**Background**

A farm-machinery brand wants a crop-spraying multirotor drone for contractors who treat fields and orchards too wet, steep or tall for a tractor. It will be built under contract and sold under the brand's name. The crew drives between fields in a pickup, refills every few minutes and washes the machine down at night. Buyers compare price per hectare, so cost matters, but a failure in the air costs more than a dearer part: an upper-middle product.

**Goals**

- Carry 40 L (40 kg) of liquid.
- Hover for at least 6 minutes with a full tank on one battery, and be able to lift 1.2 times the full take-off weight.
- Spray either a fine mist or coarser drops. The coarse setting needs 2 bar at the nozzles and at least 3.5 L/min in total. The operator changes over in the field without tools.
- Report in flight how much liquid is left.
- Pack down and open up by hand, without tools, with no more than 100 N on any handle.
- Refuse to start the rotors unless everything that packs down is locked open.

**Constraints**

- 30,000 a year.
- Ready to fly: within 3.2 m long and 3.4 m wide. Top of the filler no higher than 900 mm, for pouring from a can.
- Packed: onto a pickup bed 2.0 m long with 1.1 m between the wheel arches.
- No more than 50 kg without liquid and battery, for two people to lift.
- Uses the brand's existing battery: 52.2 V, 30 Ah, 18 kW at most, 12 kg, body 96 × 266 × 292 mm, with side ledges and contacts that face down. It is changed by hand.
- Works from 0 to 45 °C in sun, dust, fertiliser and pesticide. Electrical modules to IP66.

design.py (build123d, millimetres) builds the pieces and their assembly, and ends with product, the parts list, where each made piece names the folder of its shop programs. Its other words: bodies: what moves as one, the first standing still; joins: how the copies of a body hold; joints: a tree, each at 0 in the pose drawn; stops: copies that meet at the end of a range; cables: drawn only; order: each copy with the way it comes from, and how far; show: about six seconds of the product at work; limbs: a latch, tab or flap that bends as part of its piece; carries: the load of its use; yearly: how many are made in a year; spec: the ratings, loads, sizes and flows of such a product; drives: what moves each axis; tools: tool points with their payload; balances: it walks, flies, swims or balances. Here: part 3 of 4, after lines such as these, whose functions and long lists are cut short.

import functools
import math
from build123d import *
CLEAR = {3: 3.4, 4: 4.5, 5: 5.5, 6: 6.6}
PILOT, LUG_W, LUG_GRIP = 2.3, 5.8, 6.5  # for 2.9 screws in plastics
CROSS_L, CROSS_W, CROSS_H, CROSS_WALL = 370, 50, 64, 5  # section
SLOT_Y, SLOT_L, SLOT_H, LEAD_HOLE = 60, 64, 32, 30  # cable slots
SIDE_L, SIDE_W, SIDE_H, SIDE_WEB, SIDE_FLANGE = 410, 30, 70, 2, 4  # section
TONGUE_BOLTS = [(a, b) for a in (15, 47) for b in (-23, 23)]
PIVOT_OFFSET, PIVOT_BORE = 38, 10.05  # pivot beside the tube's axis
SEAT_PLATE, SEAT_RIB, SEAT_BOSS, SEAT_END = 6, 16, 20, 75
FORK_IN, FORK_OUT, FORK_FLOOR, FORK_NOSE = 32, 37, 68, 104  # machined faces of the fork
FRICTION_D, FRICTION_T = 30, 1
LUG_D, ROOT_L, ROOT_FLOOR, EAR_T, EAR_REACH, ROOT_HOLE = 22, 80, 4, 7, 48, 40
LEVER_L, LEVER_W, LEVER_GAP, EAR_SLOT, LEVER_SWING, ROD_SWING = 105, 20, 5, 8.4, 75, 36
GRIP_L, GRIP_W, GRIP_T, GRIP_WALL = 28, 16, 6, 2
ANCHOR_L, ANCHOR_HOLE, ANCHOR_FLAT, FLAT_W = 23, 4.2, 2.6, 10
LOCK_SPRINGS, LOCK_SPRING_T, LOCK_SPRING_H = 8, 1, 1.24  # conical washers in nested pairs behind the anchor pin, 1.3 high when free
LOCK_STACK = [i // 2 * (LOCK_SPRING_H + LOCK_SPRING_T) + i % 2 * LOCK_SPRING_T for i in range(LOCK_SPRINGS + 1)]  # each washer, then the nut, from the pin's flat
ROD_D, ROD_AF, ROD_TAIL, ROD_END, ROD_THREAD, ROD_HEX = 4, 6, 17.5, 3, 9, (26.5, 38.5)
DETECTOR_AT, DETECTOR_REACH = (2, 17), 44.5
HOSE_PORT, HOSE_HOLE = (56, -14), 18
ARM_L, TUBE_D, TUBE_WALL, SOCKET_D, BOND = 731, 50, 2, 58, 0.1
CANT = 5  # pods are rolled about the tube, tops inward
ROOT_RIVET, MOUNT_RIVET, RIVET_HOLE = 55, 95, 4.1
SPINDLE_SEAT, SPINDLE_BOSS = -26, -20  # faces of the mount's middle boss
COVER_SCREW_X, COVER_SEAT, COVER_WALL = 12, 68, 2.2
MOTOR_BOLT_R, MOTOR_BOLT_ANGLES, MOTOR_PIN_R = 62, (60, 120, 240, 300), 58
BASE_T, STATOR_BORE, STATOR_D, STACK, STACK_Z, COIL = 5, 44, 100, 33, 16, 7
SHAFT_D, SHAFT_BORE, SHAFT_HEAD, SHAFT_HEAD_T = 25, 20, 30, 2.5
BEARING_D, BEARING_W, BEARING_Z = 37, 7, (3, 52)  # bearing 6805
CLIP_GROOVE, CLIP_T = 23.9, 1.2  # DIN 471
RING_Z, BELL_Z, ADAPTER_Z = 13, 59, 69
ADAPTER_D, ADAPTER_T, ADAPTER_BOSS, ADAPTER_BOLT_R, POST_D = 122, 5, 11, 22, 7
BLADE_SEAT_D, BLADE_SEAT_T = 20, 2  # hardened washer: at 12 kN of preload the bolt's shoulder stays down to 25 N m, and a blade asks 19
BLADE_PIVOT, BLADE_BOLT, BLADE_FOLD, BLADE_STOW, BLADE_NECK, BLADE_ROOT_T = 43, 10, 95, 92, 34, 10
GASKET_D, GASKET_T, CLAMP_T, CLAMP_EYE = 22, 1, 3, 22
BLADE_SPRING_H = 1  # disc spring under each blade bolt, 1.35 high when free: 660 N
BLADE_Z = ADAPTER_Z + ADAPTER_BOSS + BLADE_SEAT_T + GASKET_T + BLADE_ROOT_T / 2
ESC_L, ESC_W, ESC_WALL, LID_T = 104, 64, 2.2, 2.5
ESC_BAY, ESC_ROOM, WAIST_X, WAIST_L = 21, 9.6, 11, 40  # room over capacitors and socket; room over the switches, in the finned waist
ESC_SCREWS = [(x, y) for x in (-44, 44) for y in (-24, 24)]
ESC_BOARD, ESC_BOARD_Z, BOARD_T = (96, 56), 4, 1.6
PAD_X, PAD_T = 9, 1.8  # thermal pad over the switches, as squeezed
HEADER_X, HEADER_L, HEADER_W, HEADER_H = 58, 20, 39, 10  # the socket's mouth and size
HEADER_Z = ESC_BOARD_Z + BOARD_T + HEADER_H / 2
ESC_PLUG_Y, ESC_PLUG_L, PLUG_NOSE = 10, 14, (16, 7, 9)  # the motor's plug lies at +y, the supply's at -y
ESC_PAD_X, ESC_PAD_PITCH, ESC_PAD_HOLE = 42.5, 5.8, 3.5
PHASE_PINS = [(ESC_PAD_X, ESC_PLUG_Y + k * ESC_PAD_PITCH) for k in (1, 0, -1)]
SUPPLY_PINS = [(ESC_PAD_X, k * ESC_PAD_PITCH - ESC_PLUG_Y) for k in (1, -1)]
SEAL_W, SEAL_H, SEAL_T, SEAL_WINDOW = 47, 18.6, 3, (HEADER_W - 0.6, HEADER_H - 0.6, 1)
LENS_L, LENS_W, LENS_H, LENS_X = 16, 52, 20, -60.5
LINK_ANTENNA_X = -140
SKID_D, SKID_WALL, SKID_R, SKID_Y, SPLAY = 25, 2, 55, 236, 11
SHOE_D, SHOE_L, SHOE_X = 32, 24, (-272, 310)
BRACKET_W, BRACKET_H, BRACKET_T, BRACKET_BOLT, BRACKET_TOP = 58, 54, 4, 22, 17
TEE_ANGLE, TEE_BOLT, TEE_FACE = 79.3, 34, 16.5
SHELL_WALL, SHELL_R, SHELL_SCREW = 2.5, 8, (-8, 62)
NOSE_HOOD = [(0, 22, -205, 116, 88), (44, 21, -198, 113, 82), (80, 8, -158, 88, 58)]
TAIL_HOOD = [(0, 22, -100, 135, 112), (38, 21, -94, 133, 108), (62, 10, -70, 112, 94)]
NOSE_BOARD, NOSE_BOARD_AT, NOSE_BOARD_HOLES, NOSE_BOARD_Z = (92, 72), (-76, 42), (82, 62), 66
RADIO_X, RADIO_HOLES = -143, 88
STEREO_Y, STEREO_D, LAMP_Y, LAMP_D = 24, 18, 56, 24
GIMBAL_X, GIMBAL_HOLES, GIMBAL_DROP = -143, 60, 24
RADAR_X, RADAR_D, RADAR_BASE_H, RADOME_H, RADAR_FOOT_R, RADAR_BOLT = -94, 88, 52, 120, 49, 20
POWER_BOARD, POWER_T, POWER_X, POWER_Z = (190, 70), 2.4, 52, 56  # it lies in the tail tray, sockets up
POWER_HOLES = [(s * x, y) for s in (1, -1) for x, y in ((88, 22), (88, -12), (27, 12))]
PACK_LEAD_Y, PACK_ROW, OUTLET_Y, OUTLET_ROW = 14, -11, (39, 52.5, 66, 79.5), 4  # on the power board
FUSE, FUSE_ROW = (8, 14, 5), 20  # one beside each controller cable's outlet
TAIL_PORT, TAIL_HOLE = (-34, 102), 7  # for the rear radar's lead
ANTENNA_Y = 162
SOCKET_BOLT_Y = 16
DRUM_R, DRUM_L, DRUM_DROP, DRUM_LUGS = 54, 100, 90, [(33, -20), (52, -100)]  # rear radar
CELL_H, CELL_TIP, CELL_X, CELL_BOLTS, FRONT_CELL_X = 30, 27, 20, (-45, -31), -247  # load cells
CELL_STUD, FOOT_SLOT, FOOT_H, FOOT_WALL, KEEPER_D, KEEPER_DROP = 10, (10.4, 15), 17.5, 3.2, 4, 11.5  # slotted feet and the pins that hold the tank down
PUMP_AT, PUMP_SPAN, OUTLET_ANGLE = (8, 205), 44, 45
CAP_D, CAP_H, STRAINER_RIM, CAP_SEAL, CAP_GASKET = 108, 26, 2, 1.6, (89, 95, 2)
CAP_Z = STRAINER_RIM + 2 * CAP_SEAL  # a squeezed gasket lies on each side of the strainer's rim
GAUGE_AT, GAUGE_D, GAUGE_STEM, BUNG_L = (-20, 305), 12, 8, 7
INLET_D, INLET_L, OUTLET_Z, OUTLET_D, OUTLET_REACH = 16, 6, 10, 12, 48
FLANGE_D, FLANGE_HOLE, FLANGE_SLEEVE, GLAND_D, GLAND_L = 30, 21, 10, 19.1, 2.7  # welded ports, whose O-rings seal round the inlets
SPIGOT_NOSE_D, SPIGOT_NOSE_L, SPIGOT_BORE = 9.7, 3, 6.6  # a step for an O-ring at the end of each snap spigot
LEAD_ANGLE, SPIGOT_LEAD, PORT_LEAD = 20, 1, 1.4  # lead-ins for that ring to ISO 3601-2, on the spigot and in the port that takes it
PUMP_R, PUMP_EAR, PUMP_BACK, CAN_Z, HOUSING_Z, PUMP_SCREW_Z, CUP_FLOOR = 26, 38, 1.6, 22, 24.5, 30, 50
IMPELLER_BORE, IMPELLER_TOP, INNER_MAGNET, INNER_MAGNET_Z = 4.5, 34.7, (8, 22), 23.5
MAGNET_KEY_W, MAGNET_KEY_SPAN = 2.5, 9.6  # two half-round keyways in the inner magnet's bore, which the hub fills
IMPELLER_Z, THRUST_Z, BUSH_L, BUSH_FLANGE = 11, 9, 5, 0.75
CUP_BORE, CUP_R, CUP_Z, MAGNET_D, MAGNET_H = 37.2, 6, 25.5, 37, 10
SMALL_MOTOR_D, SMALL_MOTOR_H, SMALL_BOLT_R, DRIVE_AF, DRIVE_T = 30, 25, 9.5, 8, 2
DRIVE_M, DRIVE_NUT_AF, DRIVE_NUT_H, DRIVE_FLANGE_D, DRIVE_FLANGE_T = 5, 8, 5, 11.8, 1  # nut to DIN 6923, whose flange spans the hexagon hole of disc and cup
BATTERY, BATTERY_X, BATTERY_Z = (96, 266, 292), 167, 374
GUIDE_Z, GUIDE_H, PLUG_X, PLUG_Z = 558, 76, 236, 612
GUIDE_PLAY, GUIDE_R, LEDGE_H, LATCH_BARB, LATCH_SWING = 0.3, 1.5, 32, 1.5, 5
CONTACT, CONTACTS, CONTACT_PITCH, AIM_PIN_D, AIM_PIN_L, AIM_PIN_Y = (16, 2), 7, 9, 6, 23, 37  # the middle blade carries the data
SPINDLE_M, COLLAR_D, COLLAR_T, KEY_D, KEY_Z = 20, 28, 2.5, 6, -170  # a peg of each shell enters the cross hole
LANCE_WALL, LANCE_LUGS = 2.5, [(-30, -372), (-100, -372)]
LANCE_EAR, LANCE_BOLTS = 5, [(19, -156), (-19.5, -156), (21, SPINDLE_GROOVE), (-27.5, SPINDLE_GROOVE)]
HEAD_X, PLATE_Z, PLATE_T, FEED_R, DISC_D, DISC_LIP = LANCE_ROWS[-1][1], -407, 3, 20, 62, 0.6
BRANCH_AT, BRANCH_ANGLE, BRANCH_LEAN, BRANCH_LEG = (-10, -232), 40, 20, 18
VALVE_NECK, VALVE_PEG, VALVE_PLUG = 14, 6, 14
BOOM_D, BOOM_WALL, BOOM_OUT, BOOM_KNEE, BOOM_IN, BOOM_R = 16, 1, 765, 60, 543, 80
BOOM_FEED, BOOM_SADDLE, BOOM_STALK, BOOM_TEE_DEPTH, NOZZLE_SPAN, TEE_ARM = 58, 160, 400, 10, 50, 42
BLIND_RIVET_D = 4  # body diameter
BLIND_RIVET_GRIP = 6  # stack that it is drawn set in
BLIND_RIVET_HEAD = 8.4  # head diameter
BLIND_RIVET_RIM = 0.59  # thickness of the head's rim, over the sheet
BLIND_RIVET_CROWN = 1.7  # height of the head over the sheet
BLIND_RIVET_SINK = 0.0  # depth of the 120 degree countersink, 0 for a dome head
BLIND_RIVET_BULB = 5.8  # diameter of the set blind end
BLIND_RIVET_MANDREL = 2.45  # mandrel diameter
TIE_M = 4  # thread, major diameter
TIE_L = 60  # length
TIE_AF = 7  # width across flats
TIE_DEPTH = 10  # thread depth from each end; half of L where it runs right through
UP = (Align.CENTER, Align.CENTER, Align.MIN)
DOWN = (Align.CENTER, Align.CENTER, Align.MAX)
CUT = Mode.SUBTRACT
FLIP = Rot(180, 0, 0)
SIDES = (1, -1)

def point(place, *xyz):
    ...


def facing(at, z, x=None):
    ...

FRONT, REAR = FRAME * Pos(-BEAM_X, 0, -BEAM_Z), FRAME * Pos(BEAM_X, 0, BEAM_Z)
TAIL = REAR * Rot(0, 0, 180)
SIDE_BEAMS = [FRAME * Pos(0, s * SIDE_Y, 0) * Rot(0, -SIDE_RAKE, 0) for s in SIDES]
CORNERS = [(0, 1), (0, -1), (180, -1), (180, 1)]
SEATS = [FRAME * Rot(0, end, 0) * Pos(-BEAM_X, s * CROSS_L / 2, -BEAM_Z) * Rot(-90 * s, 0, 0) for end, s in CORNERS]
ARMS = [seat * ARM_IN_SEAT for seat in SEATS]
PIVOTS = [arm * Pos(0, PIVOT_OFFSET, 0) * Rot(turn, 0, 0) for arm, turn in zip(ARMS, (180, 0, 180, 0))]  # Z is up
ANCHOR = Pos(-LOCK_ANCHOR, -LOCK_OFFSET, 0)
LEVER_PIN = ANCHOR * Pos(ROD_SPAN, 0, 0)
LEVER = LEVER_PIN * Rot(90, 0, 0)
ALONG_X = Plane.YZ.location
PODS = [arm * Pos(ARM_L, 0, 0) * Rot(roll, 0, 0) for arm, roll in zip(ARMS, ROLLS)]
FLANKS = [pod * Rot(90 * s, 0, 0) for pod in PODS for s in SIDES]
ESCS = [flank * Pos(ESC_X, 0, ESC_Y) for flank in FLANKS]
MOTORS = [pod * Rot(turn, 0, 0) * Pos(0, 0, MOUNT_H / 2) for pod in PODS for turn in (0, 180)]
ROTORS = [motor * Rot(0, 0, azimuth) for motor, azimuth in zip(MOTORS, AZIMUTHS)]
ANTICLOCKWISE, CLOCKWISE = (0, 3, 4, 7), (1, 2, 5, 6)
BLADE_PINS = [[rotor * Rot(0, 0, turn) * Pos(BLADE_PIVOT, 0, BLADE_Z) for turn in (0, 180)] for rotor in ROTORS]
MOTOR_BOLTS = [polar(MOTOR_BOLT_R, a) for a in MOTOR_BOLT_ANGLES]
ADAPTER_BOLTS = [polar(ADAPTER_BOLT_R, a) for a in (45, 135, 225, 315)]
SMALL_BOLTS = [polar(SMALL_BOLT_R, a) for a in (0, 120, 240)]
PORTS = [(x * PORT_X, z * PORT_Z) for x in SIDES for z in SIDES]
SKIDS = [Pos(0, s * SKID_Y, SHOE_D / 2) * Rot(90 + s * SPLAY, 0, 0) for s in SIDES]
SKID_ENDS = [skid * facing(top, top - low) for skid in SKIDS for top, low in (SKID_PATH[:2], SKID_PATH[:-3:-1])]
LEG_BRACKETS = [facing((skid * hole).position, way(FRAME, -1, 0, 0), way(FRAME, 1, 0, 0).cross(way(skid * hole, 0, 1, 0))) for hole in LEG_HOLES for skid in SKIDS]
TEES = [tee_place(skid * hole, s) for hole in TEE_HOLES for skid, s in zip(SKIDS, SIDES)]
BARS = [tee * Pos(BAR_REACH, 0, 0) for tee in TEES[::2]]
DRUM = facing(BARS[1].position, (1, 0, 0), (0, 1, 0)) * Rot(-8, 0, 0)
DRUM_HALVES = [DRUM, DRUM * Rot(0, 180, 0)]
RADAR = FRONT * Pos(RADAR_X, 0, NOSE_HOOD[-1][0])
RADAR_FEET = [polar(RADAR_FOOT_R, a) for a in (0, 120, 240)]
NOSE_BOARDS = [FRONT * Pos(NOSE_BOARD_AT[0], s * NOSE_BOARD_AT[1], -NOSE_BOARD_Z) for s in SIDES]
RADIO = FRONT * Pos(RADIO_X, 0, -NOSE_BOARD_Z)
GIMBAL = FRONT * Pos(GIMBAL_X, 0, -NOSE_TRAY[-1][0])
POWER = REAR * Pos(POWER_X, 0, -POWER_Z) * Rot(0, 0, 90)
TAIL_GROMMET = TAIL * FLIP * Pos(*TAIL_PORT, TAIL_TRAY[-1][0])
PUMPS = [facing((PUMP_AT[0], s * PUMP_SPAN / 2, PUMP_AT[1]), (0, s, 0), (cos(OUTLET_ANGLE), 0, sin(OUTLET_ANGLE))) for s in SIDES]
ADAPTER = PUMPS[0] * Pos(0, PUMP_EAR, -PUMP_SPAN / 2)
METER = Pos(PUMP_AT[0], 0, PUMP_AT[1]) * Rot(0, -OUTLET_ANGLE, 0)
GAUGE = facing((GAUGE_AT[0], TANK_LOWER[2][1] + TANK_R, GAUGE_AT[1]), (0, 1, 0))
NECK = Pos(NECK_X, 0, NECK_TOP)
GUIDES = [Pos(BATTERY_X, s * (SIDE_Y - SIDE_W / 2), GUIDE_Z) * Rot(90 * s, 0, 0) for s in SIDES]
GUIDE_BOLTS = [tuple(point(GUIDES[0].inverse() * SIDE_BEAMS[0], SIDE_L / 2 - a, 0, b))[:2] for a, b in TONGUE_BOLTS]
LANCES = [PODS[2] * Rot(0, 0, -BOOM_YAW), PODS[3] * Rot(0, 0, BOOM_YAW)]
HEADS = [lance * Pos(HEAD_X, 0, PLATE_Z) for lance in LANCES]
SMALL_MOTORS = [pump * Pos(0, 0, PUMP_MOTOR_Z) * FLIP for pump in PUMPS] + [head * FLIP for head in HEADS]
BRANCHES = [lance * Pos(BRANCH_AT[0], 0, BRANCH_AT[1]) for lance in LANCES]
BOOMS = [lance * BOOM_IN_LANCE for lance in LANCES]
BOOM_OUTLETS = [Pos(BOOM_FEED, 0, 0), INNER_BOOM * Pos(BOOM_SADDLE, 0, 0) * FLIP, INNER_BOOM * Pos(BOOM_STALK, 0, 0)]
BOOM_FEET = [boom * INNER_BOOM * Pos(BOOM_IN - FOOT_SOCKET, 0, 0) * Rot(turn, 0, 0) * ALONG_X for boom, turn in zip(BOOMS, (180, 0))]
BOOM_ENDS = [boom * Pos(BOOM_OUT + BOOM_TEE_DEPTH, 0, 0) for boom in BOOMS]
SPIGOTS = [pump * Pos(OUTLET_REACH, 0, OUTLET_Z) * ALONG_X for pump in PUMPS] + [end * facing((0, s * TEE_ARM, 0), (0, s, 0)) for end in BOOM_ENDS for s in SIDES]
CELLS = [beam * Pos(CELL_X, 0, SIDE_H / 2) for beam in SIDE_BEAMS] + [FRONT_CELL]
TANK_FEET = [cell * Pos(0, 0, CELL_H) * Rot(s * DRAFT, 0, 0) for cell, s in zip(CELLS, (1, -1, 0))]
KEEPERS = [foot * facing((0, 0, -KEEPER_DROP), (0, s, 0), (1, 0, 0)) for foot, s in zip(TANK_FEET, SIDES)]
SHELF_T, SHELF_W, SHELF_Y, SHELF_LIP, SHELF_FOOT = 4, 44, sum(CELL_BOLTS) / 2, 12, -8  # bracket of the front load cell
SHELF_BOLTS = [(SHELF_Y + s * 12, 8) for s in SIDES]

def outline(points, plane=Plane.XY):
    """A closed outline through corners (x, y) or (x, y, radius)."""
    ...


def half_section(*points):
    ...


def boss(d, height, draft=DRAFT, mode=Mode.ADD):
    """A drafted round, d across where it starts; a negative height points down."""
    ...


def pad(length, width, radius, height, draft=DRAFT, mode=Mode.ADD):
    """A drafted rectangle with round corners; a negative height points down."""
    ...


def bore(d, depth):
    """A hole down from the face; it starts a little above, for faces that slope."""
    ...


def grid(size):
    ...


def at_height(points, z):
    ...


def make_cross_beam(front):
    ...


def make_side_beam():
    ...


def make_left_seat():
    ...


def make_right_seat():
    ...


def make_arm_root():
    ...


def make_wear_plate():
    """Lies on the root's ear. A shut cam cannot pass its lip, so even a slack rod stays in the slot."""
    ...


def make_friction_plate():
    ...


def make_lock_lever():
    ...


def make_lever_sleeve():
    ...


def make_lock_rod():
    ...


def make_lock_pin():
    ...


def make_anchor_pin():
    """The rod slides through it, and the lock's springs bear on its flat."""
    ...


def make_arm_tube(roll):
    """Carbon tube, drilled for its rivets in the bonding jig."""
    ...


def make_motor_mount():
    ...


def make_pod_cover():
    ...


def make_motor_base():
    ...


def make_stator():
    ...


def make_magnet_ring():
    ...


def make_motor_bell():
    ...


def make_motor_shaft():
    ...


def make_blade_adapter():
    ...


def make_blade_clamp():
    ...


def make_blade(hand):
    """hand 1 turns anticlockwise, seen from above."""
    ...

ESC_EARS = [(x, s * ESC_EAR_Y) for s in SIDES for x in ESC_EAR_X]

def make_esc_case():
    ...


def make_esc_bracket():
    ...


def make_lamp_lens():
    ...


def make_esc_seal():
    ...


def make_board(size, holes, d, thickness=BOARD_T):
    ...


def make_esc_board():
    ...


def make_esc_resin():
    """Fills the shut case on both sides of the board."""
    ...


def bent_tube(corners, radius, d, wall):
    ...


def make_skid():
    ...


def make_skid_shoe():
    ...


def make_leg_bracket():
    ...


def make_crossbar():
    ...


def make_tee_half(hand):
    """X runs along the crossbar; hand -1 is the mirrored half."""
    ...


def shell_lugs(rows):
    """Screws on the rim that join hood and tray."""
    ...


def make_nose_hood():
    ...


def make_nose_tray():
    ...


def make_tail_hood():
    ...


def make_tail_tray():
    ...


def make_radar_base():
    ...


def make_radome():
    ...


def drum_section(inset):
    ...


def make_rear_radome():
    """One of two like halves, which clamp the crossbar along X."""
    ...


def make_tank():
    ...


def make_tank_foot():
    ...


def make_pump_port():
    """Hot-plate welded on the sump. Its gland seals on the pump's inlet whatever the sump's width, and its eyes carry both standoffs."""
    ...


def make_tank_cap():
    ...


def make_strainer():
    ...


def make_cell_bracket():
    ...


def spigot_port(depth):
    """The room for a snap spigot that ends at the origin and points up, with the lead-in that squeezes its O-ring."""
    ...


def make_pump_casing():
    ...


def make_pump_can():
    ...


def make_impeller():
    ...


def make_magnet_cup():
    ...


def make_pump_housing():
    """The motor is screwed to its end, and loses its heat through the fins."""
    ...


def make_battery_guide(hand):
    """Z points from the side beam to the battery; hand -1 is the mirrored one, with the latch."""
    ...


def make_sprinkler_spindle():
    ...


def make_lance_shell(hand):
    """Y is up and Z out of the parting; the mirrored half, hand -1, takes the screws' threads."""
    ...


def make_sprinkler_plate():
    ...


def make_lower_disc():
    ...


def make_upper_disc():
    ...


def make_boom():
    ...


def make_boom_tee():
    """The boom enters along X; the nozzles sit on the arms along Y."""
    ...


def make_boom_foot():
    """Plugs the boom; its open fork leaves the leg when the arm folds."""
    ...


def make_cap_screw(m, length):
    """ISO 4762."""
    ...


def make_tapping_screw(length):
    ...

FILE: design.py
def make_hexagon(across, height, bore_d=0, shank=None, collar=0):
    """Nuts and bolts; shank is (diameter, length), collar the height of a nylon insert."""
    with BuildPart() as part:
        with BuildSketch():
            RegularPolygon(across / 2, 6, major_radius=False)
        extrude(amount=height)
        if collar:
            with Locations((0, 0, height)):
                Cone(0.47 * across, 0.4 * across, collar, align=UP)
        if bore_d:
            Hole(bore_d / 2)
        if shank:
            Cylinder(shank[0] / 2, shank[1], align=DOWN)
    return part.part


def make_ring(bore_d, outside, height):
    """Washers, gaskets and ring magnets."""
    with BuildPart() as ring:
        Cylinder(outside / 2, height, align=UP)
        Hole(bore_d / 2)
    return ring.part


def make_inner_magnet():
    with BuildPart() as magnet:
        add(make_ring(*INNER_MAGNET, MAGNET_H))
        with BuildSketch():
            SlotOverall(MAGNET_KEY_SPAN, MAGNET_KEY_W, rotation=90)
        extrude(amount=MAGNET_H, mode=CUT)
    return magnet.part


def make_flanged_bush(bore_d, outside, length):
    """Rubber sleeves for cables and hoses, and with no bore a plug for a tube."""
    r, inner = outside / 2, bore_d / 2
    with BuildPart() as bush:
        revolve(half_section((inner, -length), (r - 0.6, -length), (r, 1 - length), (r, 0), (r + 2, 0), (r + 2, 2, 1), (inner, 2)), Axis.Z)
    return bush.part


def make_disc_spring(bore_d, outside, thickness, height):
    """As fitted; the outer edge stands on z = 0."""
    with BuildPart() as spring:
        revolve(half_section((outside / 2, 0), (outside / 2, thickness), (bore_d / 2, height), (bore_d / 2, height - thickness)), Axis.Z)
    return spring.part


def make_impeller_bush(flange):
    """Plain bush 3 x 4.5 x 5 to ISO 3547, with a flange of that thickness or none."""
    with BuildPart() as bush:
        Cylinder(IMPELLER_BORE / 2 + 0.025, BUSH_L - flange, align=DOWN)
        chamfer(bush.edges().sort_by(Axis.Z)[0], 0.3)
        if flange:
            Cylinder(3.75, flange, align=UP)
        Hole(1.54)
    return bush.part


def make_gauge_bung():
    """Squeezed between the drilled hole and the gauge's stem, so that it seals in a wall of 2 to 4."""
    r, inner = GAUGE_D / 2 + 0.25, GAUGE_STEM / 2 - 0.25
    with BuildPart() as bung:
        revolve(half_section((inner, -BUNG_L), (r - 0.7, -BUNG_L), (r + 0.8, -4.5), (r, -4), (r, 0), (r + 3, 0), (r + 3, 2, 1), (inner, 2)), Axis.Z)
    return bung.part


def make_dowel(d, length):
    with BuildPart() as pin:
        Cylinder(d / 2, length, align=UP)
        chamfer(pin.edges().filter_by(GeomType.CIRCLE), d / 10)
    return pin.part


def make_o_ring(bore_d, cord):
    with BuildPart() as ring:
        Torus((bore_d + cord) / 2, cord / 2)
    return ring.part


def make_bearing_outer():
    r = BEARING_D / 2
    with BuildPart() as ring:
        revolve(half_section((14.5, 0.3), (17, 0.3), (17, 0), (r, 0), (r, BEARING_W), (17, BEARING_W), (17, BEARING_W - 0.3), (14.5, BEARING_W - 0.3)), Axis.Z)
    return ring.part


def make_circlip():
    with BuildPart() as clip:
        with BuildSketch():
            with Locations((0, 0.6)):
                Circle(CLIP_GROOVE / 2 + 2.4)
            with Locations((-4.2, -13.6), (4.2, -13.6)):
                Circle(2.05)
                Circle(1, mode=CUT)
            Circle(CLIP_GROOVE / 2, mode=CUT)
            Rectangle(4.2, 20, align=(Align.CENTER, Align.MAX), mode=CUT)
        extrude(amount=CLIP_T)
    return clip.part


def make_blade_bolt():
    """Shoulder screw 10 x 16, M8, ISO 7379."""
    with BuildPart() as screw:
        revolve(half_section((0, -13), (3.3, -13), (4, -12.3), (4, -2.8), (3.1, -2.8), (3.1, 0), (5, 0), (5, 16), (8, 16), (8, 22.4), (7.4, 23), (0, 23)), Axis.Z)
        with BuildSketch(Plane.XY.offset(23)):
            RegularPolygon(2.5, 6, major_radius=False)
        extrude(amount=-4.2, mode=CUT)
    return screw.part


def make_blind_rivet_body():
    bore, back = BLIND_RIVET_MANDREL / 2, -BLIND_RIVET_GRIP
    with BuildPart() as body:
        with BuildSketch(Plane.XZ):
            with BuildLine():
                Polyline((BLIND_RIVET_HEAD / 2, BLIND_RIVET_RIM), (BLIND_RIVET_HEAD / 2, 0), (BLIND_RIVET_D / 2, -BLIND_RIVET_SINK), (BLIND_RIVET_D / 2, back))
                Spline((BLIND_RIVET_D / 2, back), (BLIND_RIVET_BULB / 2, back - 0.4 * BLIND_RIVET_D), (0.54 * BLIND_RIVET_D, back - BLIND_RIVET_D), tangents=((1, 0), (-0.2, -1)))  # swollen by the mandrel
                Polyline((0.54 * BLIND_RIVET_D, back - BLIND_RIVET_D), (bore, back - BLIND_RIVET_D), (bore, BLIND_RIVET_CROWN))
                ThreePointArc((bore, BLIND_RIVET_CROWN), (0.32 * BLIND_RIVET_HEAD, BLIND_RIVET_RIM + 0.72 * (BLIND_RIVET_CROWN - BLIND_RIVET_RIM)), (BLIND_RIVET_HEAD / 2, BLIND_RIVET_RIM))
            make_face()
        revolve(axis=Axis.Z)
    return body.part


def make_blind_rivet_mandrel():
    top, tail = 0.3 * BLIND_RIVET_CROWN, -BLIND_RIVET_GRIP - BLIND_RIVET_D
    with BuildPart() as mandrel:
        with Locations((0, 0, (top + tail) / 2)):
            Cylinder(BLIND_RIVET_MANDREL / 2, top - tail)  # broken off inside the head
        with Locations((0, 0, tail - 0.2 * BLIND_RIVET_D)):
            Cylinder(0.46 * BLIND_RIVET_D, 0.4 * BLIND_RIVET_D)
        fillet(mandrel.edges().group_by(Axis.Z)[0], 0.25 * BLIND_RIVET_D)
    return mandrel.part


def make_tie_standoff():
    up = (Align.CENTER, Align.CENTER, Align.MIN)
    with BuildPart() as standoff:
        Cylinder(0.59 * TIE_AF, TIE_L, align=up)
        chamfer(standoff.edges().filter_by(GeomType.CIRCLE), 0.08 * TIE_AF)  # turned ends, which cut the hexagon's corners
        with BuildSketch():
            RegularPolygon(TIE_AF / 2, 6, major_radius=False, rotation=30)
        extrude(amount=TIE_L, mode=Mode.INTERSECT)
        with Locations((0, 0, 0), (0, 0, TIE_L - TIE_DEPTH)):
            Cylinder(TIE_M / 2, TIE_DEPTH, align=up, mode=Mode.SUBTRACT)  # threads, at their major diameter
    return standoff.part


# Units that are bought whole


def make_block(length, width, height, radius):
    with BuildPart() as block:
        with BuildSketch():
            RectangleRounded(length, width, radius)
        extrude(amount=height)
    return block.part


def make_thermal_pad():
    return make_block(32, 44, PAD_T, 2)


def plug_nose(side, room=0):
    """The part of a controller's plug that enters the socket, or with room its bay. One corner is cut as a key, on the side that the plug lies on."""
    y, z, depth = PLUG_NOSE[0] / 2 + room, PLUG_NOSE[1] / 2 + room, PLUG_NOSE[2]
    with BuildPart() as nose:
        extrude(outline([(-side * y, -z), (side * y, -z), (side * y, z - 2.5), (side * (y - 2.5), z), (-side * y, z)], Plane.YZ), depth, dir=(-1, 0, 0))
        extrude(half_section((-5, z - 1), (room - 2, z - 1), (room - 2, z + 0.5), (-2.6, z + 0.5), (-5, z)), 2 + room, both=True)  # latch
    return nose.part


def make_esc_socket():
    with BuildPart() as socket:
        with BuildSketch(Plane.YZ.offset(HEADER_X)):
            with Locations((0, HEADER_Z)):
                RectangleRounded(HEADER_W, HEADER_H, 1)
        extrude(amount=-HEADER_L)
        for s in SIDES:
            with Locations((HEADER_X, s * ESC_PLUG_Y, HEADER_Z)):
                add(plug_nose(s, 0.05), mode=CUT)
        with Locations(at_height(PHASE_PINS + SUPPLY_PINS, ESC_BOARD_Z + BOARD_T)):
            Cylinder(ESC_PAD_HOLE / 2 - 0.1, 3, align=DOWN)
    return socket.part


def make_esc_plug(side):
    with BuildPart() as body:
        with BuildSketch(Plane.YZ):
            RectangleRounded(2 * ESC_PLUG_Y - 1, HEADER_H, 1)
        extrude(amount=ESC_PLUG_L)
        add(plug_nose(side))
    return body.part


def make_arm_lamp():
    with BuildPart() as lamp:
        add(make_block(10, 38, 5, 2))
        with Locations((0, 0, 5)):
            with GridLocations(0, 12, 1, 3):
                boss(6, 2.5, 20)
    return lamp.part


def make_tank_pin():
    """Z runs outward from the middle of the foot; a sprung ball stands up behind its far wall."""
    r, wall = KEEPER_D / 2, FOOT_SLOT[1] / 2 + FOOT_WALL
    with BuildPart() as pin:
        revolve(half_section((0, -wall - 5), (r - 0.8, -wall - 5), (r, -wall - 3.5), (r, wall), (4, wall), (4, wall + 5), (7, wall + 7), (7, wall + 10, 1), (0, wall + 10)), Axis.Z)
        with Locations((0, r - 0.6, -wall - 1)):
            Sphere(1.2)
    return pin.part


def make_sump_filter():
    """A cage between the two pump inlets. Its windows are covered with mesh, which is not drawn"""
    with BuildPart() as cage:
        Cylinder(INLET_D / 2 + 0.14, PUMP_SPAN - 2 * INLET_L - 0.1)
        Hole(INLET_D / 2 - 1.5)
        with PolarLocations(INLET_D / 2, 4):
            Box(7.2, 8, PUMP_SPAN - 2 * FLANGE_SLEEVE, mode=CUT)
    return cage.part


def make_arm_detector():
    with BuildPart() as sensor:
        revolve(half_section((0, 0), (2.5, 0), (2.5, DETECTOR_REACH - 0.3), (2.2, DETECTOR_REACH), (0, DETECTOR_REACH)), Axis.Z)
    return sensor.part


def make_link_antenna():
    with BuildPart() as antenna:
        with BuildSketch(Plane.YZ):
            Circle(TUBE_D / 2 + 2.5)
        extrude(amount=7, both=True)
        revolve(half_section((0, 0), (7, 0), (6.5, -56, 5), (0, -56)), Axis.Z)
        Cylinder(TUBE_D / 2, 20, rotation=(0, 90, 0), mode=CUT)
    return antenna.part


def make_satellite_antenna():
    with BuildPart() as antenna:
        revolve(half_section((0, -8), (6, -8), (6, 0), (14, 0), (14, 4), (10, 8), (10, 24), (17, 30), (16, 62, 7), (0, 62)), Axis.Z)
    return antenna.part


def make_small_stator():
    with BuildPart() as stator:
        revolve(half_section((2.1, 0), (SMALL_MOTOR_D / 2, 0), (SMALL_MOTOR_D / 2, 5), (13, 5), (13, 21), (2.1, 21)), Axis.Z)
        with Locations(SMALL_BOLTS):
            Cylinder(1.5, 6.5, align=UP, mode=CUT)
    return stator.part


def make_small_rotor():
    r, h = SMALL_MOTOR_D / 2, SMALL_MOTOR_H
    with BuildPart() as rotor:
        revolve(half_section((0, 1), (2, 1), (2, 21.2), (13.3, 21.2), (13.3, 5.4), (r, 5.4), (r, h - 2), (7, h - 1), (7, h), (2.5, h), (2.5, h + 7.5), (0, h + 7.5)), Axis.Z)
        with BuildSketch(Plane.XY.offset(h)):
            RegularPolygon(DRIVE_AF / 2 - 0.05, 6, major_radius=False)
        extrude(amount=DRIVE_T - 0.3)
    return rotor.part


def make_drive_nut():
    with BuildPart() as nut:
        with BuildSketch():
            RegularPolygon(DRIVE_NUT_AF / 2, 6, major_radius=False)
        extrude(amount=DRIVE_NUT_H)
        Cylinder(DRIVE_FLANGE_D / 2, DRIVE_FLANGE_T, align=UP)
        with Locations((0, 0, DRIVE_FLANGE_T)):
            Cone(DRIVE_FLANGE_D / 2, DRIVE_NUT_AF / 2 - 0.2, 0.9, align=UP)
        Hole(DRIVE_M / 2)
    return nut.part


def make_flow_meter():
    depth, span = 10, PUMP_SPAN / 2 + OUTLET_Z
    with BuildPart() as meter:
        with BuildSketch(Plane.YZ.offset(OUTLET_REACH)):
            RectangleRounded(2 * span + 24, 24, 8)
        extrude(amount=14)
        with Locations([Pos(OUTLET_REACH, s * span, 0) * ALONG_X for s in SIDES]):
            Cylinder(OUTLET_D / 2 + 1.8, depth, align=DOWN)
            Cylinder(3.3, 24, align=UP)
            Cylinder(2.5, 24, align=UP, mode=CUT)
            add(spigot_port(depth), mode=CUT)
    return meter.part


def make_spray_adapter():
    with BuildPart() as adapter:
        with BuildSketch():
            with Locations((0, 3)):
                RectangleRounded(26, 20, 4)
            RegularPolygon(TIE_AF / 2, 6, major_radius=False, rotation=30, mode=CUT)
        extrude(amount=20, both=True)
    return adapter.part


def make_level_gauge():
    r = GAUGE_STEM / 2
    with BuildPart() as gauge:
        revolve(half_section((0, -70), (3.5, -70, 2), (3.5, -BUNG_L - 4), (r + 0.4, -BUNG_L - 0.1), (r, -BUNG_L - 0.1), (r, 2), (11, 2), (11, 4), (7, 4), (7, 10), (0, 10)), Axis.Z)
    return gauge.part


def make_cap_vent():
    with BuildPart() as vent:
        revolve(half_section((3.5, -6), (4.6, -6), (5.35, -3.05), (4.95, -3.05), (4.95, 0), (9, 0), (9, 3, 2), (1.5, 3)), Axis.Z)
    return vent.part


def make_load_cell():
    with BuildPart() as cell:
        extrude(outline([(-52, 0), (-24, 0), (-24, 1.5), (8, 1.5), (8, 11), (-24, 11), (-24, 7), (-52, 7)], Plane.XZ), 8, both=True)
        with BuildSketch(Plane.XZ):
            with Locations((-13, 6.2)):
                SlotOverall(14, 5.5)
        extrude(amount=8, both=True, mode=CUT)
        revolve(half_section((0, 10), (CELL_STUD / 2, 10), (CELL_STUD / 2, CELL_TIP, 4), (0, CELL_TIP)), Axis.Z)  # load stud
        with Locations((0, 0, CELL_H - KEEPER_DROP)):
            Cylinder(KEEPER_D / 2 + 0.75, 2 * CELL_STUD, rotation=(90, 0, 0), mode=CUT)  # the tank's pin lies free in it, and carries no weight
        with Locations([(x, 0, 7) for x in CELL_BOLTS]):
            bore(CLEAR[4], 7)
    return cell.part

def make_battery():
    length, width, height = BATTERY
    ledge = GUIDE_Z + GUIDE_H / 2 - 0.82 - BATTERY_Z
    with BuildPart() as pack:
        Box(length, width, height, align=UP)
        chamfer(pack.edges().group_by(Axis.Z)[0].filter_by(Axis.Y), 6)
        fillet(pack.edges().group_by(Axis.Z)[-1], 8)
        with Locations((0, 0, ledge)):
            Box(length, width + 20, LEDGE_H, align=UP)  # ledges that rest on the guides
        with Locations((PLUG_X - BATTERY_X - 8, 0, PLUG_Z - BATTERY_Z)):
            Box(52, 96, 44, align=UP)  # head with the contacts
        with Locations((PLUG_X - BATTERY_X, 0, PLUG_Z - BATTERY_Z)):
            with GridLocations(0, CONTACT_PITCH, 1, CONTACTS):
                pad(CONTACT[0] + 4, CONTACT[1] + 4, 0, 4, 30, CUT)  # funnel
                Box(CONTACT[0] + 1.6, CONTACT[1], 17, align=UP, mode=CUT)  # between sprung contacts
            with GridLocations(0, 2 * AIM_PIN_Y, 1, 2):
                boss(AIM_PIN_D + 3.2, 2, 45, CUT)
                Cylinder(AIM_PIN_D / 2 + 0.1, AIM_PIN_L + 2, align=UP, mode=CUT)
        with Locations((0, 0, 95)):
            with GridLocations(length, 28, 2, 8):
                Box(5, 12, 140, mode=CUT)  # cooling flutes
        with BuildSketch(Plane.YZ):
            with Locations((0, height)):
                RectangleRounded(150, 64, 14)
                RectangleRounded(122, 44, 8, mode=CUT)
        extrude(amount=11, both=True)  # handle
        with Locations((28, 0, height)):
            Cylinder(7, 2, align=UP)  # power button
    return pack.part


def make_battery_socket():
    """Its back lies on the rear cross beam; the blades stand upright, on an insert that floats 1.5 each way and is led in by two pins."""
    upright = REAR.inverse() * Pos(PLUG_X, 0, PLUG_Z)
    near, far = point(upright, -16, 0, -1.5), point(upright, 24, 0, -1.5)  # under the pack's head, whose weight is on the guides
    with BuildPart() as socket:
        extrude(outline([(-CROSS_W / 2, -20), (-CROSS_W / 2, far.Z), (far.X, far.Z), (near.X, near.Z), (near.X, -4), (-CROSS_W / 2 - 6, -4), (-CROSS_W / 2 - 6, -20)], Plane.XZ), 42, both=True)
        with Locations(upright):
            with GridLocations(0, CONTACT_PITCH, 1, CONTACTS):
                Box(*CONTACT, 24)
                with Locations((0, 0, 12)):
                    pad(*CONTACT, 0, 3, 14)
            with GridLocations(0, 2 * AIM_PIN_Y, 1, 2):
                with Locations((0, 0, AIM_PIN_L - 4)):
                    Cylinder(AIM_PIN_D / 2, AIM_PIN_L, align=DOWN)
                    boss(AIM_PIN_D, 4, 25)
        with Locations([facing((-CROSS_W / 2 - 6, s * SOCKET_BOLT_Y, -12), (-1, 0, 0)) for s in SIDES]):
            bore(CLEAR[5], 6)
    return socket.part


def make_main_radar():
    with BuildPart() as radar:
        Cylinder(35, 22, align=UP)
        with Locations((0, 0, 22)):
            Box(18, 66, 80, align=UP)
        with Locations([(s * RADAR_BOLT, 0, 0) for s in SIDES]):
            Cylinder(1.5, 7, align=UP, mode=CUT)
    return radar.part


def make_rear_radar():
    """Its rim follows the inside of the radome, whose halves clamp it."""
    with BuildPart() as radar:
        revolve(drum_section(SHELL_WALL), Axis.X)
        Box(DRUM_L - 24, 2 * DRUM_R, 36, mode=Mode.INTERSECT)
        with Locations((0, DRUM_R - SHELL_WALL, 0)):
            Box(24, 30, 40, mode=CUT)  # room for the plug
    return radar.part


def make_radio_module():
    with BuildPart() as radio:
        with BuildSketch():
            RectangleRounded(30, RADIO_HOLES + 10, 3)
            with GridLocations(0, RADIO_HOLES, 1, 2):
                Circle(CLEAR[3] / 2, mode=CUT)
        extrude(amount=2)
        Box(30, RADIO_HOLES - 12, 16, align=UP)
        with Locations((0, 0, 16)):
            with GridLocations(0, 8, 1, 8):
                Box(30, 4, 8, mode=CUT)  # cooling fins
    return radio.part


def barrel(d):
    """A lens or lamp barrel along Z, with a groove for the rims of hood and tray."""
    r, back = d / 2, -3.2 - 0.13 * d
    return half_section((0, -16), (r + 2, -16), (r + 2, back), (r, back), (r, 0.1), (r + 2, 0.1), (r + 1.5, 4), (r - 2, 4), (r - 3, 2.5), (0, 3.5))


def make_stereo_camera():
    with BuildPart() as camera:
        with BuildPart(mode=Mode.PRIVATE) as lens:
            revolve(barrel(STEREO_D), Axis.Z)
        with GridLocations(2 * STEREO_Y, 0, 2, 1):
            add(lens.part)
        with Locations((0, 0, -10)):
            Box(2 * STEREO_Y + 26, 26, 16, align=DOWN)
    return camera.part


def make_spotlight():
    with BuildPart() as lamp:
        revolve(barrel(LAMP_D), Axis.Z)
    return lamp.part


def make_camera_yoke():
    with BuildPart() as yoke:
        with BuildSketch():
            RectangleRounded(24, GIMBAL_HOLES + 10, 4)
        extrude(amount=-3)
        for y in (17, -23):
            extrude(outline([(-12, -3), (12, -3), (10, -GIMBAL_DROP - 10, 9), (-10, -GIMBAL_DROP - 10, 9)], Plane.XZ.offset(y)), 6)
        with Locations((0, 0, -GIMBAL_DROP)):
            Cylinder(3.05, 42, rotation=(90, 0, 0), mode=CUT)
        with GridLocations(0, GIMBAL_HOLES, 1, 2):
            bore(CLEAR[3], 3)
    return yoke.part


def make_camera():
    with BuildPart() as camera:
        Cylinder(15, 33.6, rotation=(90, 0, 0))
        fillet(camera.edges().filter_by(GeomType.CIRCLE), 3)
        Cylinder(3, 41.6, rotation=(90, 0, 0))
        with Locations(ALONG_X):
            Cylinder(8, 19, align=DOWN)
    return camera.part


def make_branch_valve():
    """Body of the selector: inlet above, the disc's outlet inside the lance and the boom's through its wall. Neck and peg sit in the shells."""
    legs = ((BRANCH_LEAN, 3.3, BRANCH_LEG), (180 + BRANCH_LEAN, 3.3, BRANCH_LEG), (180 - BRANCH_ANGLE, 5, 28))
    with BuildPart() as valve:
        revolve(outline([(0, 17.5), (VALVE_PEG / 2, 17.5), (VALVE_PEG / 2, 7), (10, 7, 1), (10, -7, 1), (VALVE_NECK / 2, -7), (VALVE_NECK / 2, -19), (0, -19)]), Axis.Y)
        for angle, r, length in legs:
            with Locations(Rot(0, angle, 0)):
                Cylinder(r, length, align=UP)
                Cylinder(2.3, length, align=UP, mode=CUT)
        revolve(outline([(0, 5.05), (VALVE_PLUG / 2 + 0.05, 5.05), (VALVE_PLUG / 2 + 0.05, -5.05), (4.05, -5.05), (4.05, -19), (0, -19)]), Axis.Y, mode=CUT)
    return valve.part


def make_valve_plug():
    """As drawn it joins the inlet to the boom; a sixth of a turn on, to the disc."""
    with BuildPart() as cock:
        revolve(outline([(0, 5), (VALVE_PLUG / 2, 5), (VALVE_PLUG / 2, -5), (4, -5), (4, -19.1), (6.5, -19.1), (6.5, -21), (0, -21)]), Axis.Y)
        with Locations((0, -24, 0)):
            Box(3, 6, 12.5)  # grip
        with Locations([Rot(0, BRANCH_LEAN + turn, 0) for turn in (0, 120, 300)]):
            Cylinder(2.3, VALVE_PLUG, align=UP, mode=CUT)
        Sphere(3, mode=CUT)
    return cock.part


def make_boom_saddle(stem_d, stem_l):
    with BuildPart() as saddle:
        Cylinder(BOOM_D / 2 + 8, 28, rotation=(0, 90, 0))
        fillet(saddle.edges().filter_by(GeomType.CIRCLE), 4)
        Cylinder(stem_d / 2, stem_l, align=UP)
        Cylinder(2.3, stem_l, align=UP, mode=CUT)
        Cylinder(BOOM_D / 2, 30, rotation=(0, 90, 0), mode=CUT)
    return saddle.part


def make_stalk_nozzle():
    with BuildPart() as stalk:
        add(make_boom_saddle(14, 20))
        add(bent_tube([Vector(0, 0, 18), Vector(0, 0, 30), Vector(0, 75, 62), Vector(0, 88, 26)], 10, 11, 3.2))
    return stalk.part


def make_nozzle():
    """Body with a cap and tip below, and the check valve's cap beside it."""
    with BuildPart() as nozzle:
        revolve(half_section((0, 24), (5, 24), (5, 15), (8, 13), (8, -12), (11, -12), (11, -24), (5, -26), (4, -32), (0, -32)), Axis.Z)
        with Locations(facing((0, 0, 0), (0, -1, 0))):
            Cylinder(7.8, 20, align=UP)
            Cylinder(7, 20, align=DOWN)
            Cylinder(2.5, 20, align=UP, mode=CUT)
            with Locations(Pos(0, 0, 8) * FLIP):
                add(spigot_port(12), mode=CUT)
        with Locations((0, 0, 4)):
            bore(6, 30)
            bore(2, 36)
    return nozzle.part


if __name__ == "__main__":
    m3x8, m3x16, m4x10, m4x12 = make_cap_screw(3, 8), make_cap_screw(3, 16), make_cap_screw(4, 10), make_cap_screw(4, 12)
    m5x12, m5x16, tapping = make_cap_screw(5, 12), make_cap_screw(5, 16), make_tapping_screw(9.5)
    lens, lamp = make_lamp_lens(), make_arm_lamp()
    rivets = [place * Rot(turn, 0, 0) * Pos(0, 0, SOCKET_D / 2) for arm, pod in zip(ARMS, PODS) for place in (arm * Pos(ROOT_RIVET, 0, 0), pod * Pos(-MOUNT_RIVET, 0, 0)) for turn in (0, 180)]
    nose_front = FRONT * facing((NOSE_HOOD[0][2], 0, 0), (-1, 0, 0), (0, 1, 0))
    blade_pins = [pin for pins in BLADE_PINS for pin in pins]
    under_blade = -BLADE_ROOT_T / 2 - GASKET_T
    spring_seats = [arm * ANCHOR * facing((-ANCHOR_FLAT, 0, 0), (-1, 0, 0), (0, 0, 1)) for arm in ARMS]

    def copies(piece, places, within=(Pos(),)):
        return [place * inner * piece for place in places for inner in within]

    assembly = Compound(children=[
        FRONT * make_cross_beam(True),  # Front cross beam-1
        REAR * make_cross_beam(False),  # Rear cross beam-1
        *copies(make_side_beam(), SIDE_BEAMS),  # Side beam
        *copies(make_left_seat(), SEATS[1:3]),  # Left seat
        *copies(make_right_seat(), SEATS[::3]),  # Right seat
        *copies(make_cap_screw(6, 40), SEATS, at_height(PORTS, SEAT_BOSS)),  # Seat screw
        *copies(m5x12, [beam * facing((e * (SIDE_L / 2 - a), s * SIDE_W / 2, b), (0, s, 0)) for beam, s in zip(SIDE_BEAMS, SIDES) for e in SIDES for a, b in TONGUE_BOLTS]),  # Beam screw
        *copies(make_arm_detector(), [seat * Pos(DETECTOR_AT[0], -s * DETECTOR_AT[1]) for seat, (_, s) in zip(SEATS, CORNERS)]),  # Arm detector
        *copies(make_flanged_bush(LEAD_HOLE - 4, LEAD_HOLE + 0.4, CROSS_W), [FRONT, TAIL], [facing((-CROSS_W / 2, 0, 0), (-1, 0, 0))]),  # Cable sleeve
        *copies(make_flanged_bush(9, HOSE_HOLE + 0.2, SEAT_PLATE), [seat * Pos(HOSE_PORT[0], -s * HOSE_PORT[1]) * FLIP for seat, (_, s) in zip(SEATS[2:], CORNERS[2:])]),  # Hose grommet
        *copies(make_skid(), SKIDS),  # Skid
        *copies(make_skid_shoe(), SKIDS, [Pos(x, 0, 0) * ALONG_X for x in SHOE_X]),  # Skid shoe
        *copies(make_flanged_bush(0, SKID_D - 2 * SKID_WALL + 0.4, 10), SKID_ENDS),  # Skid plug
        *copies(make_leg_bracket(), LEG_BRACKETS),  # Leg bracket
        *copies(make_cap_screw(5, 10), LEG_BRACKETS, [Pos(s * BRACKET_BOLT, 0, BRACKET_T - SKID_D / 2) for s in SIDES]),  # Bracket screw
        *copies(make_cap_screw(5, 35), LEG_BRACKETS, [Pos(0, 0, BRACKET_TOP)]),  # Leg screw
        *copies(make_crossbar(), BARS),  # Crossbar
        *copies(make_tee_half(1), TEES),  # Tee half
        *copies(make_tee_half(-1), TEES, [FLIP]),  # Tee back half
        *copies(make_cap_screw(4, 40), TEES, [Pos(x, 0, TEE_FACE) for x in (0, TEE_BOLT)]),  # Tee screw
        *copies(make_hexagon(7, 3.2, 4, collar=1.8), TEES, [Pos(x, 0, -TEE_FACE) * FLIP for x in (0, TEE_BOLT)]),  # Tee nut
        *copies(make_arm_root(), ARMS, [ALONG_X]),  # Arm root
        *copies(make_wear_plate(), ARMS, [ALONG_X * Pos(0, 0, EAR_T)]),  # Wear plate
        *copies(make_flanged_bush(ROOT_HOLE - 4, ROOT_HOLE + 0.2, 6), ARMS, [ALONG_X * FLIP]),  # Root grommet
        *copies(make_friction_plate(), ARMS, [Pos(0, PIVOT_OFFSET, z) for z in (FORK_IN - FRICTION_T, -FORK_IN)]),  # Friction plate
        *copies(make_hexagon(16, 6.4, shank=(10, 90)), PIVOTS, [Pos(0, 0, FORK_OUT)]),  # Pivot bolt
        *copies(make_ring(10.5, 20, 2), PIVOTS, [Pos(0, 0, -FORK_OUT - 2)]),  # Pivot washer
        *copies(make_hexagon(16, 8.4, 10, collar=3), PIVOTS, [Pos(0, 0, -FORK_OUT - 2) * FLIP]),  # Pivot nut
        *copies(make_anchor_pin(), ARMS, [ANCHOR]),  # Anchor pin
        *copies(make_lock_pin(), ARMS, [LEVER_PIN]),  # Lock pin
        *copies(make_disc_spring(4.3, 9, LOCK_SPRING_T, LOCK_SPRING_H), spring_seats, [Pos(0, 0, z) if i // 2 % 2 else Pos(0, 0, z + LOCK_SPRING_H) * FLIP for i, z in enumerate(LOCK_STACK[:-1])]),  # Lock spring
        *copies(make_hexagon(7, 3.2, 4, collar=1.8), spring_seats, [Pos(0, 0, LOCK_STACK[-1])]),  # Lock nut
        *copies(make_lock_rod(), ARMS, [ANCHOR * Pos(-ROD_TAIL, 0, 0) * ALONG_X * Rot(0, 0, 30)]),  # Lock rod
        *copies(make_lock_lever(), ARMS, [LEVER]),  # Lock lever
        *copies(make_lever_sleeve(), ARMS, [LEVER * Pos(LEVER_L - GRIP_L, 0, 0)]),  # Lever sleeve
        *copies(make_arm_tube(-CANT), ARMS[::2]),  # Odd arm tube
        *copies(make_arm_tube(CANT), ARMS[1::2]),  # Even arm tube
        *copies(make_blind_rivet_body(), rivets),  # Arm rivet
        *copies(make_blind_rivet_mandrel(), rivets),  # Rivet mandrel
        *copies(make_link_antenna(), PODS[:2], [Pos(LINK_ANTENNA_X, 0, 0)]),  # Link antenna
        *copies(make_motor_mount(), PODS),  # Motor mount
        *copies(make_pod_cover(), FLANKS),  # Pod cover
        *copies(m4x10, FLANKS, [Pos(s * COVER_SCREW_X, 0, COVER_SEAT + COVER_WALL) for s in SIDES]),  # Cover screw
        *copies(make_motor_base(), MOTORS),  # Motor base
        *copies(make_dowel(4, 10), MOTORS, [Pos(MOTOR_PIN_R, 0, -5.5)]),  # Motor pin
        *copies(m5x16, MOTORS, at_height(MOTOR_BOLTS, BASE_T)),  # Motor screw
        *copies(make_stator(), MOTORS),  # Stator
        *copies(make_bearing_outer(), MOTORS, [Pos(0, 0, z) for z in BEARING_Z]),  # Bearing outer ring
        *copies(make_ring(SHAFT_D, 28.8, BEARING_W), ROTORS, [Pos(0, 0, z) for z in BEARING_Z]),  # Bearing inner ring
        *copies(make_magnet_ring(), ROTORS),  # Magnet ring
        *copies(make_motor_bell(), ROTORS),  # Motor bell
        *copies(make_motor_shaft(), ROTORS),  # Motor shaft
        *copies(make_circlip(), ROTORS, [Pos(0, 0, BEARING_Z[0] - CLIP_T)]),  # Circlip
        *copies(make_blade_adapter(), ROTORS, [Pos(0, 0, ADAPTER_Z)]),  # Blade adapter
        *copies(m5x12, ROTORS, at_height(ADAPTER_BOLTS, ADAPTER_Z + ADAPTER_T)),  # Adapter screw
        *copies(make_ring(8.2, BLADE_SEAT_D, BLADE_SEAT_T), blade_pins, [Pos(0, 0, under_blade - BLADE_SEAT_T)]),  # Blade seat washer
        *copies(make_blade(1), [pin * Rot(180 * (m % 2), 0, 0) for m in ANTICLOCKWISE for pin in BLADE_PINS[m]]),  # CCW blade
        *copies(make_blade(-1), [pin * Rot(180 * (m % 2), 0, 0) for m in CLOCKWISE for pin in BLADE_PINS[m]]),  # CW blade
        *copies(make_ring(BLADE_BOLT + 0.2, GASKET_D, GASKET_T), blade_pins, [Pos(0, 0, z) for z in (under_blade, BLADE_ROOT_T / 2)]),  # Blade washer
        *copies(make_blade_clamp(), ROTORS, [Pos(0, 0, BLADE_Z - under_blade)]),  # Blade clamp
        *copies(make_disc_spring(10.2, 20, 0.8, BLADE_SPRING_H), blade_pins, [Pos(0, 0, CLAMP_T - under_blade)]),  # Blade spring
        *copies(make_blade_bolt(), blade_pins, [Pos(0, 0, under_blade)]),  # Blade bolt
        *copies(make_esc_case(), ESCS),  # ESC case
        *copies(make_esc_bracket(), ESCS),  # ESC bracket
        *copies(make_esc_board(), ESCS, [Pos(0, 0, ESC_BOARD_Z)]),  # ESC board
        *copies(make_thermal_pad(), ESCS, [Pos(PAD_X, 0, ESC_ROOM - PAD_T)]),  # Thermal pad
        *copies(make_esc_seal(), ESCS, [Pos(ESC_L / 2 - SEAL_T, 0, 0) * ALONG_X]),  # ESC seal
        *copies(make_esc_socket(), ESCS),  # ESC socket
        *copies(make_esc_resin(), ESCS),  # ESC resin
        *copies(make_esc_plug(1), ESCS, [Pos(HEADER_X, ESC_PLUG_Y, HEADER_Z)]),  # Phase plug
        *copies(make_esc_plug(-1), ESCS, [Pos(HEADER_X, -ESC_PLUG_Y, HEADER_Z)]),  # Supply plug
        *copies(m3x16, ESCS, [at * FLIP for at in at_height(ESC_SCREWS, -LID_T)]),  # ESC screw
        *copies(make_cap_screw(4, 45), ESCS, at_height(ESC_EARS[:2], 0)),  # ESC clamp screw
        *copies(lamp, ESCS[:4], [Pos(LENS_X, 0, 0)]),  # Red lamp
        *copies(lamp, ESCS[4:], [Pos(LENS_X, 0, 0)]),  # Green lamp
        *copies(lens, ESCS[:4], [Pos(LENS_X, 0, 0)]),  # Red lens
        *copies(lens, ESCS[4:], [Pos(LENS_X, 0, 0)]),  # Green lens
        FRONT * make_nose_hood(),  # Nose hood-1
        FRONT * FLIP * make_nose_tray(),  # Nose tray-1
        TAIL * make_tail_hood(),  # Tail hood-1
        TAIL * FLIP * make_tail_tray(),  # Tail tray-1
        *copies(m4x10, [FRONT, FRONT * FLIP, TAIL, TAIL * FLIP], [Pos(SHELL_SCREW[0], s * SHELL_SCREW[1], CROSS_H / 2 + SHELL_WALL) for s in SIDES]),  # Shell screw
        *copies(tapping, [place * at for place, rows in ((FRONT, NOSE_HOOD), (TAIL, TAIL_HOOD)) for at in at_height(shell_lugs(rows), 3)]),  # Rim screw
        NOSE_BOARDS[0] * make_board(NOSE_BOARD, grid(NOSE_BOARD_HOLES), 3.2),  # Flight board-1
        NOSE_BOARDS[1] * make_board(NOSE_BOARD, grid(NOSE_BOARD_HOLES), 3.2),  # Spray board-1
        *copies(tapping, NOSE_BOARDS, at_height(grid(NOSE_BOARD_HOLES), BOARD_T)),  # Board screw
        RADIO * make_radio_module(),  # Radio module-1
        *copies(tapping, [RADIO * Pos(0, s * RADIO_HOLES / 2, 2) for s in SIDES]),  # Radio screw
        nose_front * make_stereo_camera(),  # Stereo camera-1
        *copies(make_spotlight(), [nose_front * Pos(s * LAMP_Y, 0, 0) for s in SIDES]),  # Spotlight
        GIMBAL * make_camera_yoke(),  # Camera yoke-1
        GIMBAL * Pos(0, 0, -GIMBAL_DROP) * make_camera(),  # Camera-1
        *copies(tapping, [GIMBAL * Pos(0, s * GIMBAL_HOLES / 2, -3) * FLIP for s in SIDES]),  # Camera screw
        RADAR * make_radar_base(),  # Radar base-1
        RADAR * Pos(0, 0, RADAR_BASE_H + 6) * make_main_radar(),  # Main radar-1
        RADAR * Pos(0, 0, RADAR_BASE_H) * make_radome(),  # Radome-1
        *copies(m3x8, [RADAR * Pos(s * RADAR_BOLT, 0, RADAR_BASE_H + 6 - SHELL_WALL) * FLIP for s in SIDES]),  # Radar screw
        *copies(tapping, [RADAR], at_height(RADAR_FEET, 3)),  # Radar foot screw
        *copies(make_rear_radome(), DRUM_HALVES),  # Rear radome
        DRUM * Pos(0, -DRUM_DROP, 0) * make_rear_radar(),  # Rear radar-1
        *copies(make_tapping_screw(13), DRUM_HALVES, [Pos(x + 3, y, LUG_GRIP) for x, y in DRUM_LUGS]),  # Radome screw
        *copies(make_satellite_antenna(), [REAR * Pos(0, s * ANTENNA_Y, CROSS_H / 2) for s in SIDES]),  # Satellite antenna
        POWER * make_board(POWER_BOARD, POWER_HOLES, 3.2, POWER_T),  # Power board-1
        *copies(tapping, [POWER], at_height(POWER_HOLES, POWER_T)),  # Power board screw
        *copies(make_block(*FUSE, 1), [POWER], [Pos(s * y, FUSE_ROW, POWER_T) for s in SIDES for y in OUTLET_Y]),  # Cable fuse
        TAIL_GROMMET * make_flanged_bush(4, TAIL_HOLE + 0.4, 5),  # Tail grommet-1
        REAR * make_battery_socket(),  # Battery socket-1
        *copies(m5x12, [REAR * facing((-CROSS_W / 2 - 6, s * SOCKET_BOLT_Y, -12), (-1, 0, 0)) for s in SIDES]),  # Socket screw
        GUIDES[0] * make_battery_guide(1),  # Right battery guide-1
        GUIDES[1] * make_battery_guide(-1),  # Left battery guide-1
        *copies(m5x16, [guide * Pos(x, s * y, 3) for guide, s in zip(GUIDES, SIDES) for x, y in GUIDE_BOLTS]),  # Guide screw
        Pos(BATTERY_X, 0, BATTERY_Z) * make_battery(),  # Battery-1
        FRONT * make_cell_bracket(),  # Load cell bracket-1
        *copies(m4x10, [FRONT * facing((CROSS_W / 2 + SHELF_T, y, z), (1, 0, 0)) for y, z in SHELF_BOLTS]),  # Shelf screw
        *copies(make_load_cell(), CELLS),  # Load cell
        *copies(m4x12, CELLS, [Pos(x, 0, 7) for x in CELL_BOLTS]),  # Load cell screw
        Pos() * make_tank(),  # Tank-1
        *copies(make_tank_foot(), TANK_FEET),  # Tank foot
        *copies(make_tank_pin(), KEEPERS),  # Tank pin
        NECK * Pos(0, 0, CAP_SEAL) * make_strainer(),  # Strainer-1
        *copies(make_ring(*CAP_GASKET), [NECK * Pos(0, 0, z - 0.2) for z in (0, CAP_Z - CAP_SEAL)]),  # Cap gasket
        NECK * Pos(0, 0, CAP_Z) * make_tank_cap(),  # Tank cap-1
        NECK * Pos(0, 0, CAP_Z + 3) * make_cap_vent(),  # Cap vent-1
        GAUGE * make_level_gauge(),  # Level gauge-1
        GAUGE * make_gauge_bung(),  # Gauge bung-1
        *copies(make_pump_port(), PUMPS),  # Pump port
        *copies(make_o_ring(INLET_D - 0.5, 2), PUMPS, [Pos(0, 0, PUMP_BACK - GLAND_L + 1.2)]),  # Inlet O-ring
        PUMPS[0] * Pos(0, 0, -PUMP_SPAN / 2) * make_sump_filter(),  # Sump filter-1
        *copies(make_o_ring(SPIGOT_NOSE_D - 0.2, 1.5), SPIGOTS, [Pos(0, 0, -(SPIGOT_NOSE_L + SPIGOT_LEAD) / 2)]),  # Spigot O-ring
        *copies(make_pump_casing(), PUMPS),  # Pump casing
        *copies(make_impeller(), PUMPS),  # Impeller
        *copies(make_inner_magnet(), PUMPS, [Pos(0, 0, INNER_MAGNET_Z)]),  # Inner magnet
        *copies(make_impeller_bush(0), PUMPS, [Pos(0, 0, IMPELLER_TOP)]),  # Impeller bush
        *copies(make_impeller_bush(BUSH_FLANGE), PUMPS, [Pos(0, 0, IMPELLER_Z) * FLIP]),  # Thrust bush
        *copies(make_ring(3.2, 7, 1), PUMPS, [Pos(0, 0, THRUST_Z)]),  # Thrust washer
        *copies(make_dowel(3, 32), PUMPS, [Pos(0, 0, THRUST_Z)]),  # Pump spindle
        *copies(make_o_ring(44, 2), PUMPS, [Pos(0, 0, CAN_Z - 1.7)]),  # Pump O-ring
        *copies(make_pump_can(), PUMPS),  # Pump can
        *copies(make_ring(29, MAGNET_D, MAGNET_H), PUMPS, [Pos(0, 0, CUP_Z)]),  # Outer magnet
        *copies(make_magnet_cup(), PUMPS),  # Magnet cup
        *copies(make_pump_housing(), PUMPS),  # Pump housing
        *copies(make_cap_screw(4, 30), PUMPS, [Pos(0, s * PUMP_EAR, PUMP_SCREW_Z) for s in SIDES]),  # Pump screw
        *copies(make_tie_standoff(), [PUMPS[0] * Pos(0, s * PUMP_EAR, -(PUMP_SPAN + TIE_L) / 2) for s in SIDES]),  # Pump standoff
        ADAPTER * make_spray_adapter(),  # Spray adapter-1
        METER * make_flow_meter(),  # Flow meter-1
        *copies(make_small_stator(), SMALL_MOTORS),  # Small motor stator
        *copies(make_small_rotor(), SMALL_MOTORS),  # Small motor rotor
        *copies(make_drive_nut(), SMALL_MOTORS, [Pos(0, 0, SMALL_MOTOR_H + DRIVE_T)]),  # Drive nut
        *copies(m3x8, [motor * at * FLIP for motor, wall in zip(SMALL_MOTORS, (SHELL_WALL, SHELL_WALL, PLATE_T, PLATE_T)) for at in at_height(SMALL_BOLTS, -wall)]),  # Small motor screw
        *copies(make_sprinkler_spindle(), LANCES),  # Sprinkler spindle
        *copies(make_hexagon(30, 10, SPINDLE_M), LANCES, [Pos(0, 0, SPINDLE_BOSS)]),  # Spindle nut
        *copies(make_lance_shell(1), LANCES, [Rot(90, 0, 0)]),  # Lance shell
        *copies(make_lance_shell(-1), LANCES, [Rot(90, 180, 0)]),  # Lance back shell
        *copies(tapping, LANCES, [Rot(90, 0, 0) * at for at in at_height(LANCE_LUGS, 3)]),  # Lance screw
        *copies(m3x16, LANCES, [Rot(90, 0, 0) * at for at in at_height(LANCE_BOLTS, LANCE_EAR)]),  # Lance bolt
        *copies(make_hexagon(5.5, 2.4, 3, collar=1.6), LANCES, [Rot(90, 0, 0) * at * FLIP for at in at_height(LANCE_BOLTS, -LANCE_EAR)]),  # Lance nut
        *copies(make_branch_valve(), BRANCHES),  # Branch valve

        *copies(make_valve_plug(), BRANCHES),  # Valve plug
        *copies(make_sprinkler_plate(), HEADS),  # Sprinkler plate
        *copies(make_lower_disc(), HEADS, [Pos(0, 0, -SMALL_MOTOR_H - DRIVE_T)]),  # Lower disc
        *copies(make_upper_disc(), HEADS, [Pos(0, 0, 2.5 - SMALL_MOTOR_H)]),  # Upper disc
        *copies(make_boom(), BOOMS),  # Boom
        *copies(make_boom_saddle(6.6, 28), BOOMS, BOOM_OUTLETS[:1]),  # Feed saddle
        *copies(make_boom_saddle(14, 36), BOOMS, BOOM_OUTLETS[1:2]),  # Saddle nozzle
        *copies(make_stalk_nozzle(), [boom * BOOM_OUTLETS[2] * Rot(0, 0, turn) for boom, turn in zip(BOOMS, (180, 0))]),  # Stalk nozzle
        *copies(make_boom_foot(), BOOM_FEET),  # Boom foot
        *copies(make_boom_tee(), BOOM_ENDS),  # Boom tee
        *copies(make_nozzle(), BOOM_ENDS, [Rot(0, 0, turn) * Pos(0, NOZZLE_SPAN, 0) for turn in (0, 180)]),  # Nozzle
    ])


# The product: pieces, what moves, the harness and the order of assembly


def named(piece, count=1, unit=0):
    """The copies of a piece that belong to one arm, motor or pump."""
    return [f"{piece}-{unit * count + i + 1}" for i in range(count)]
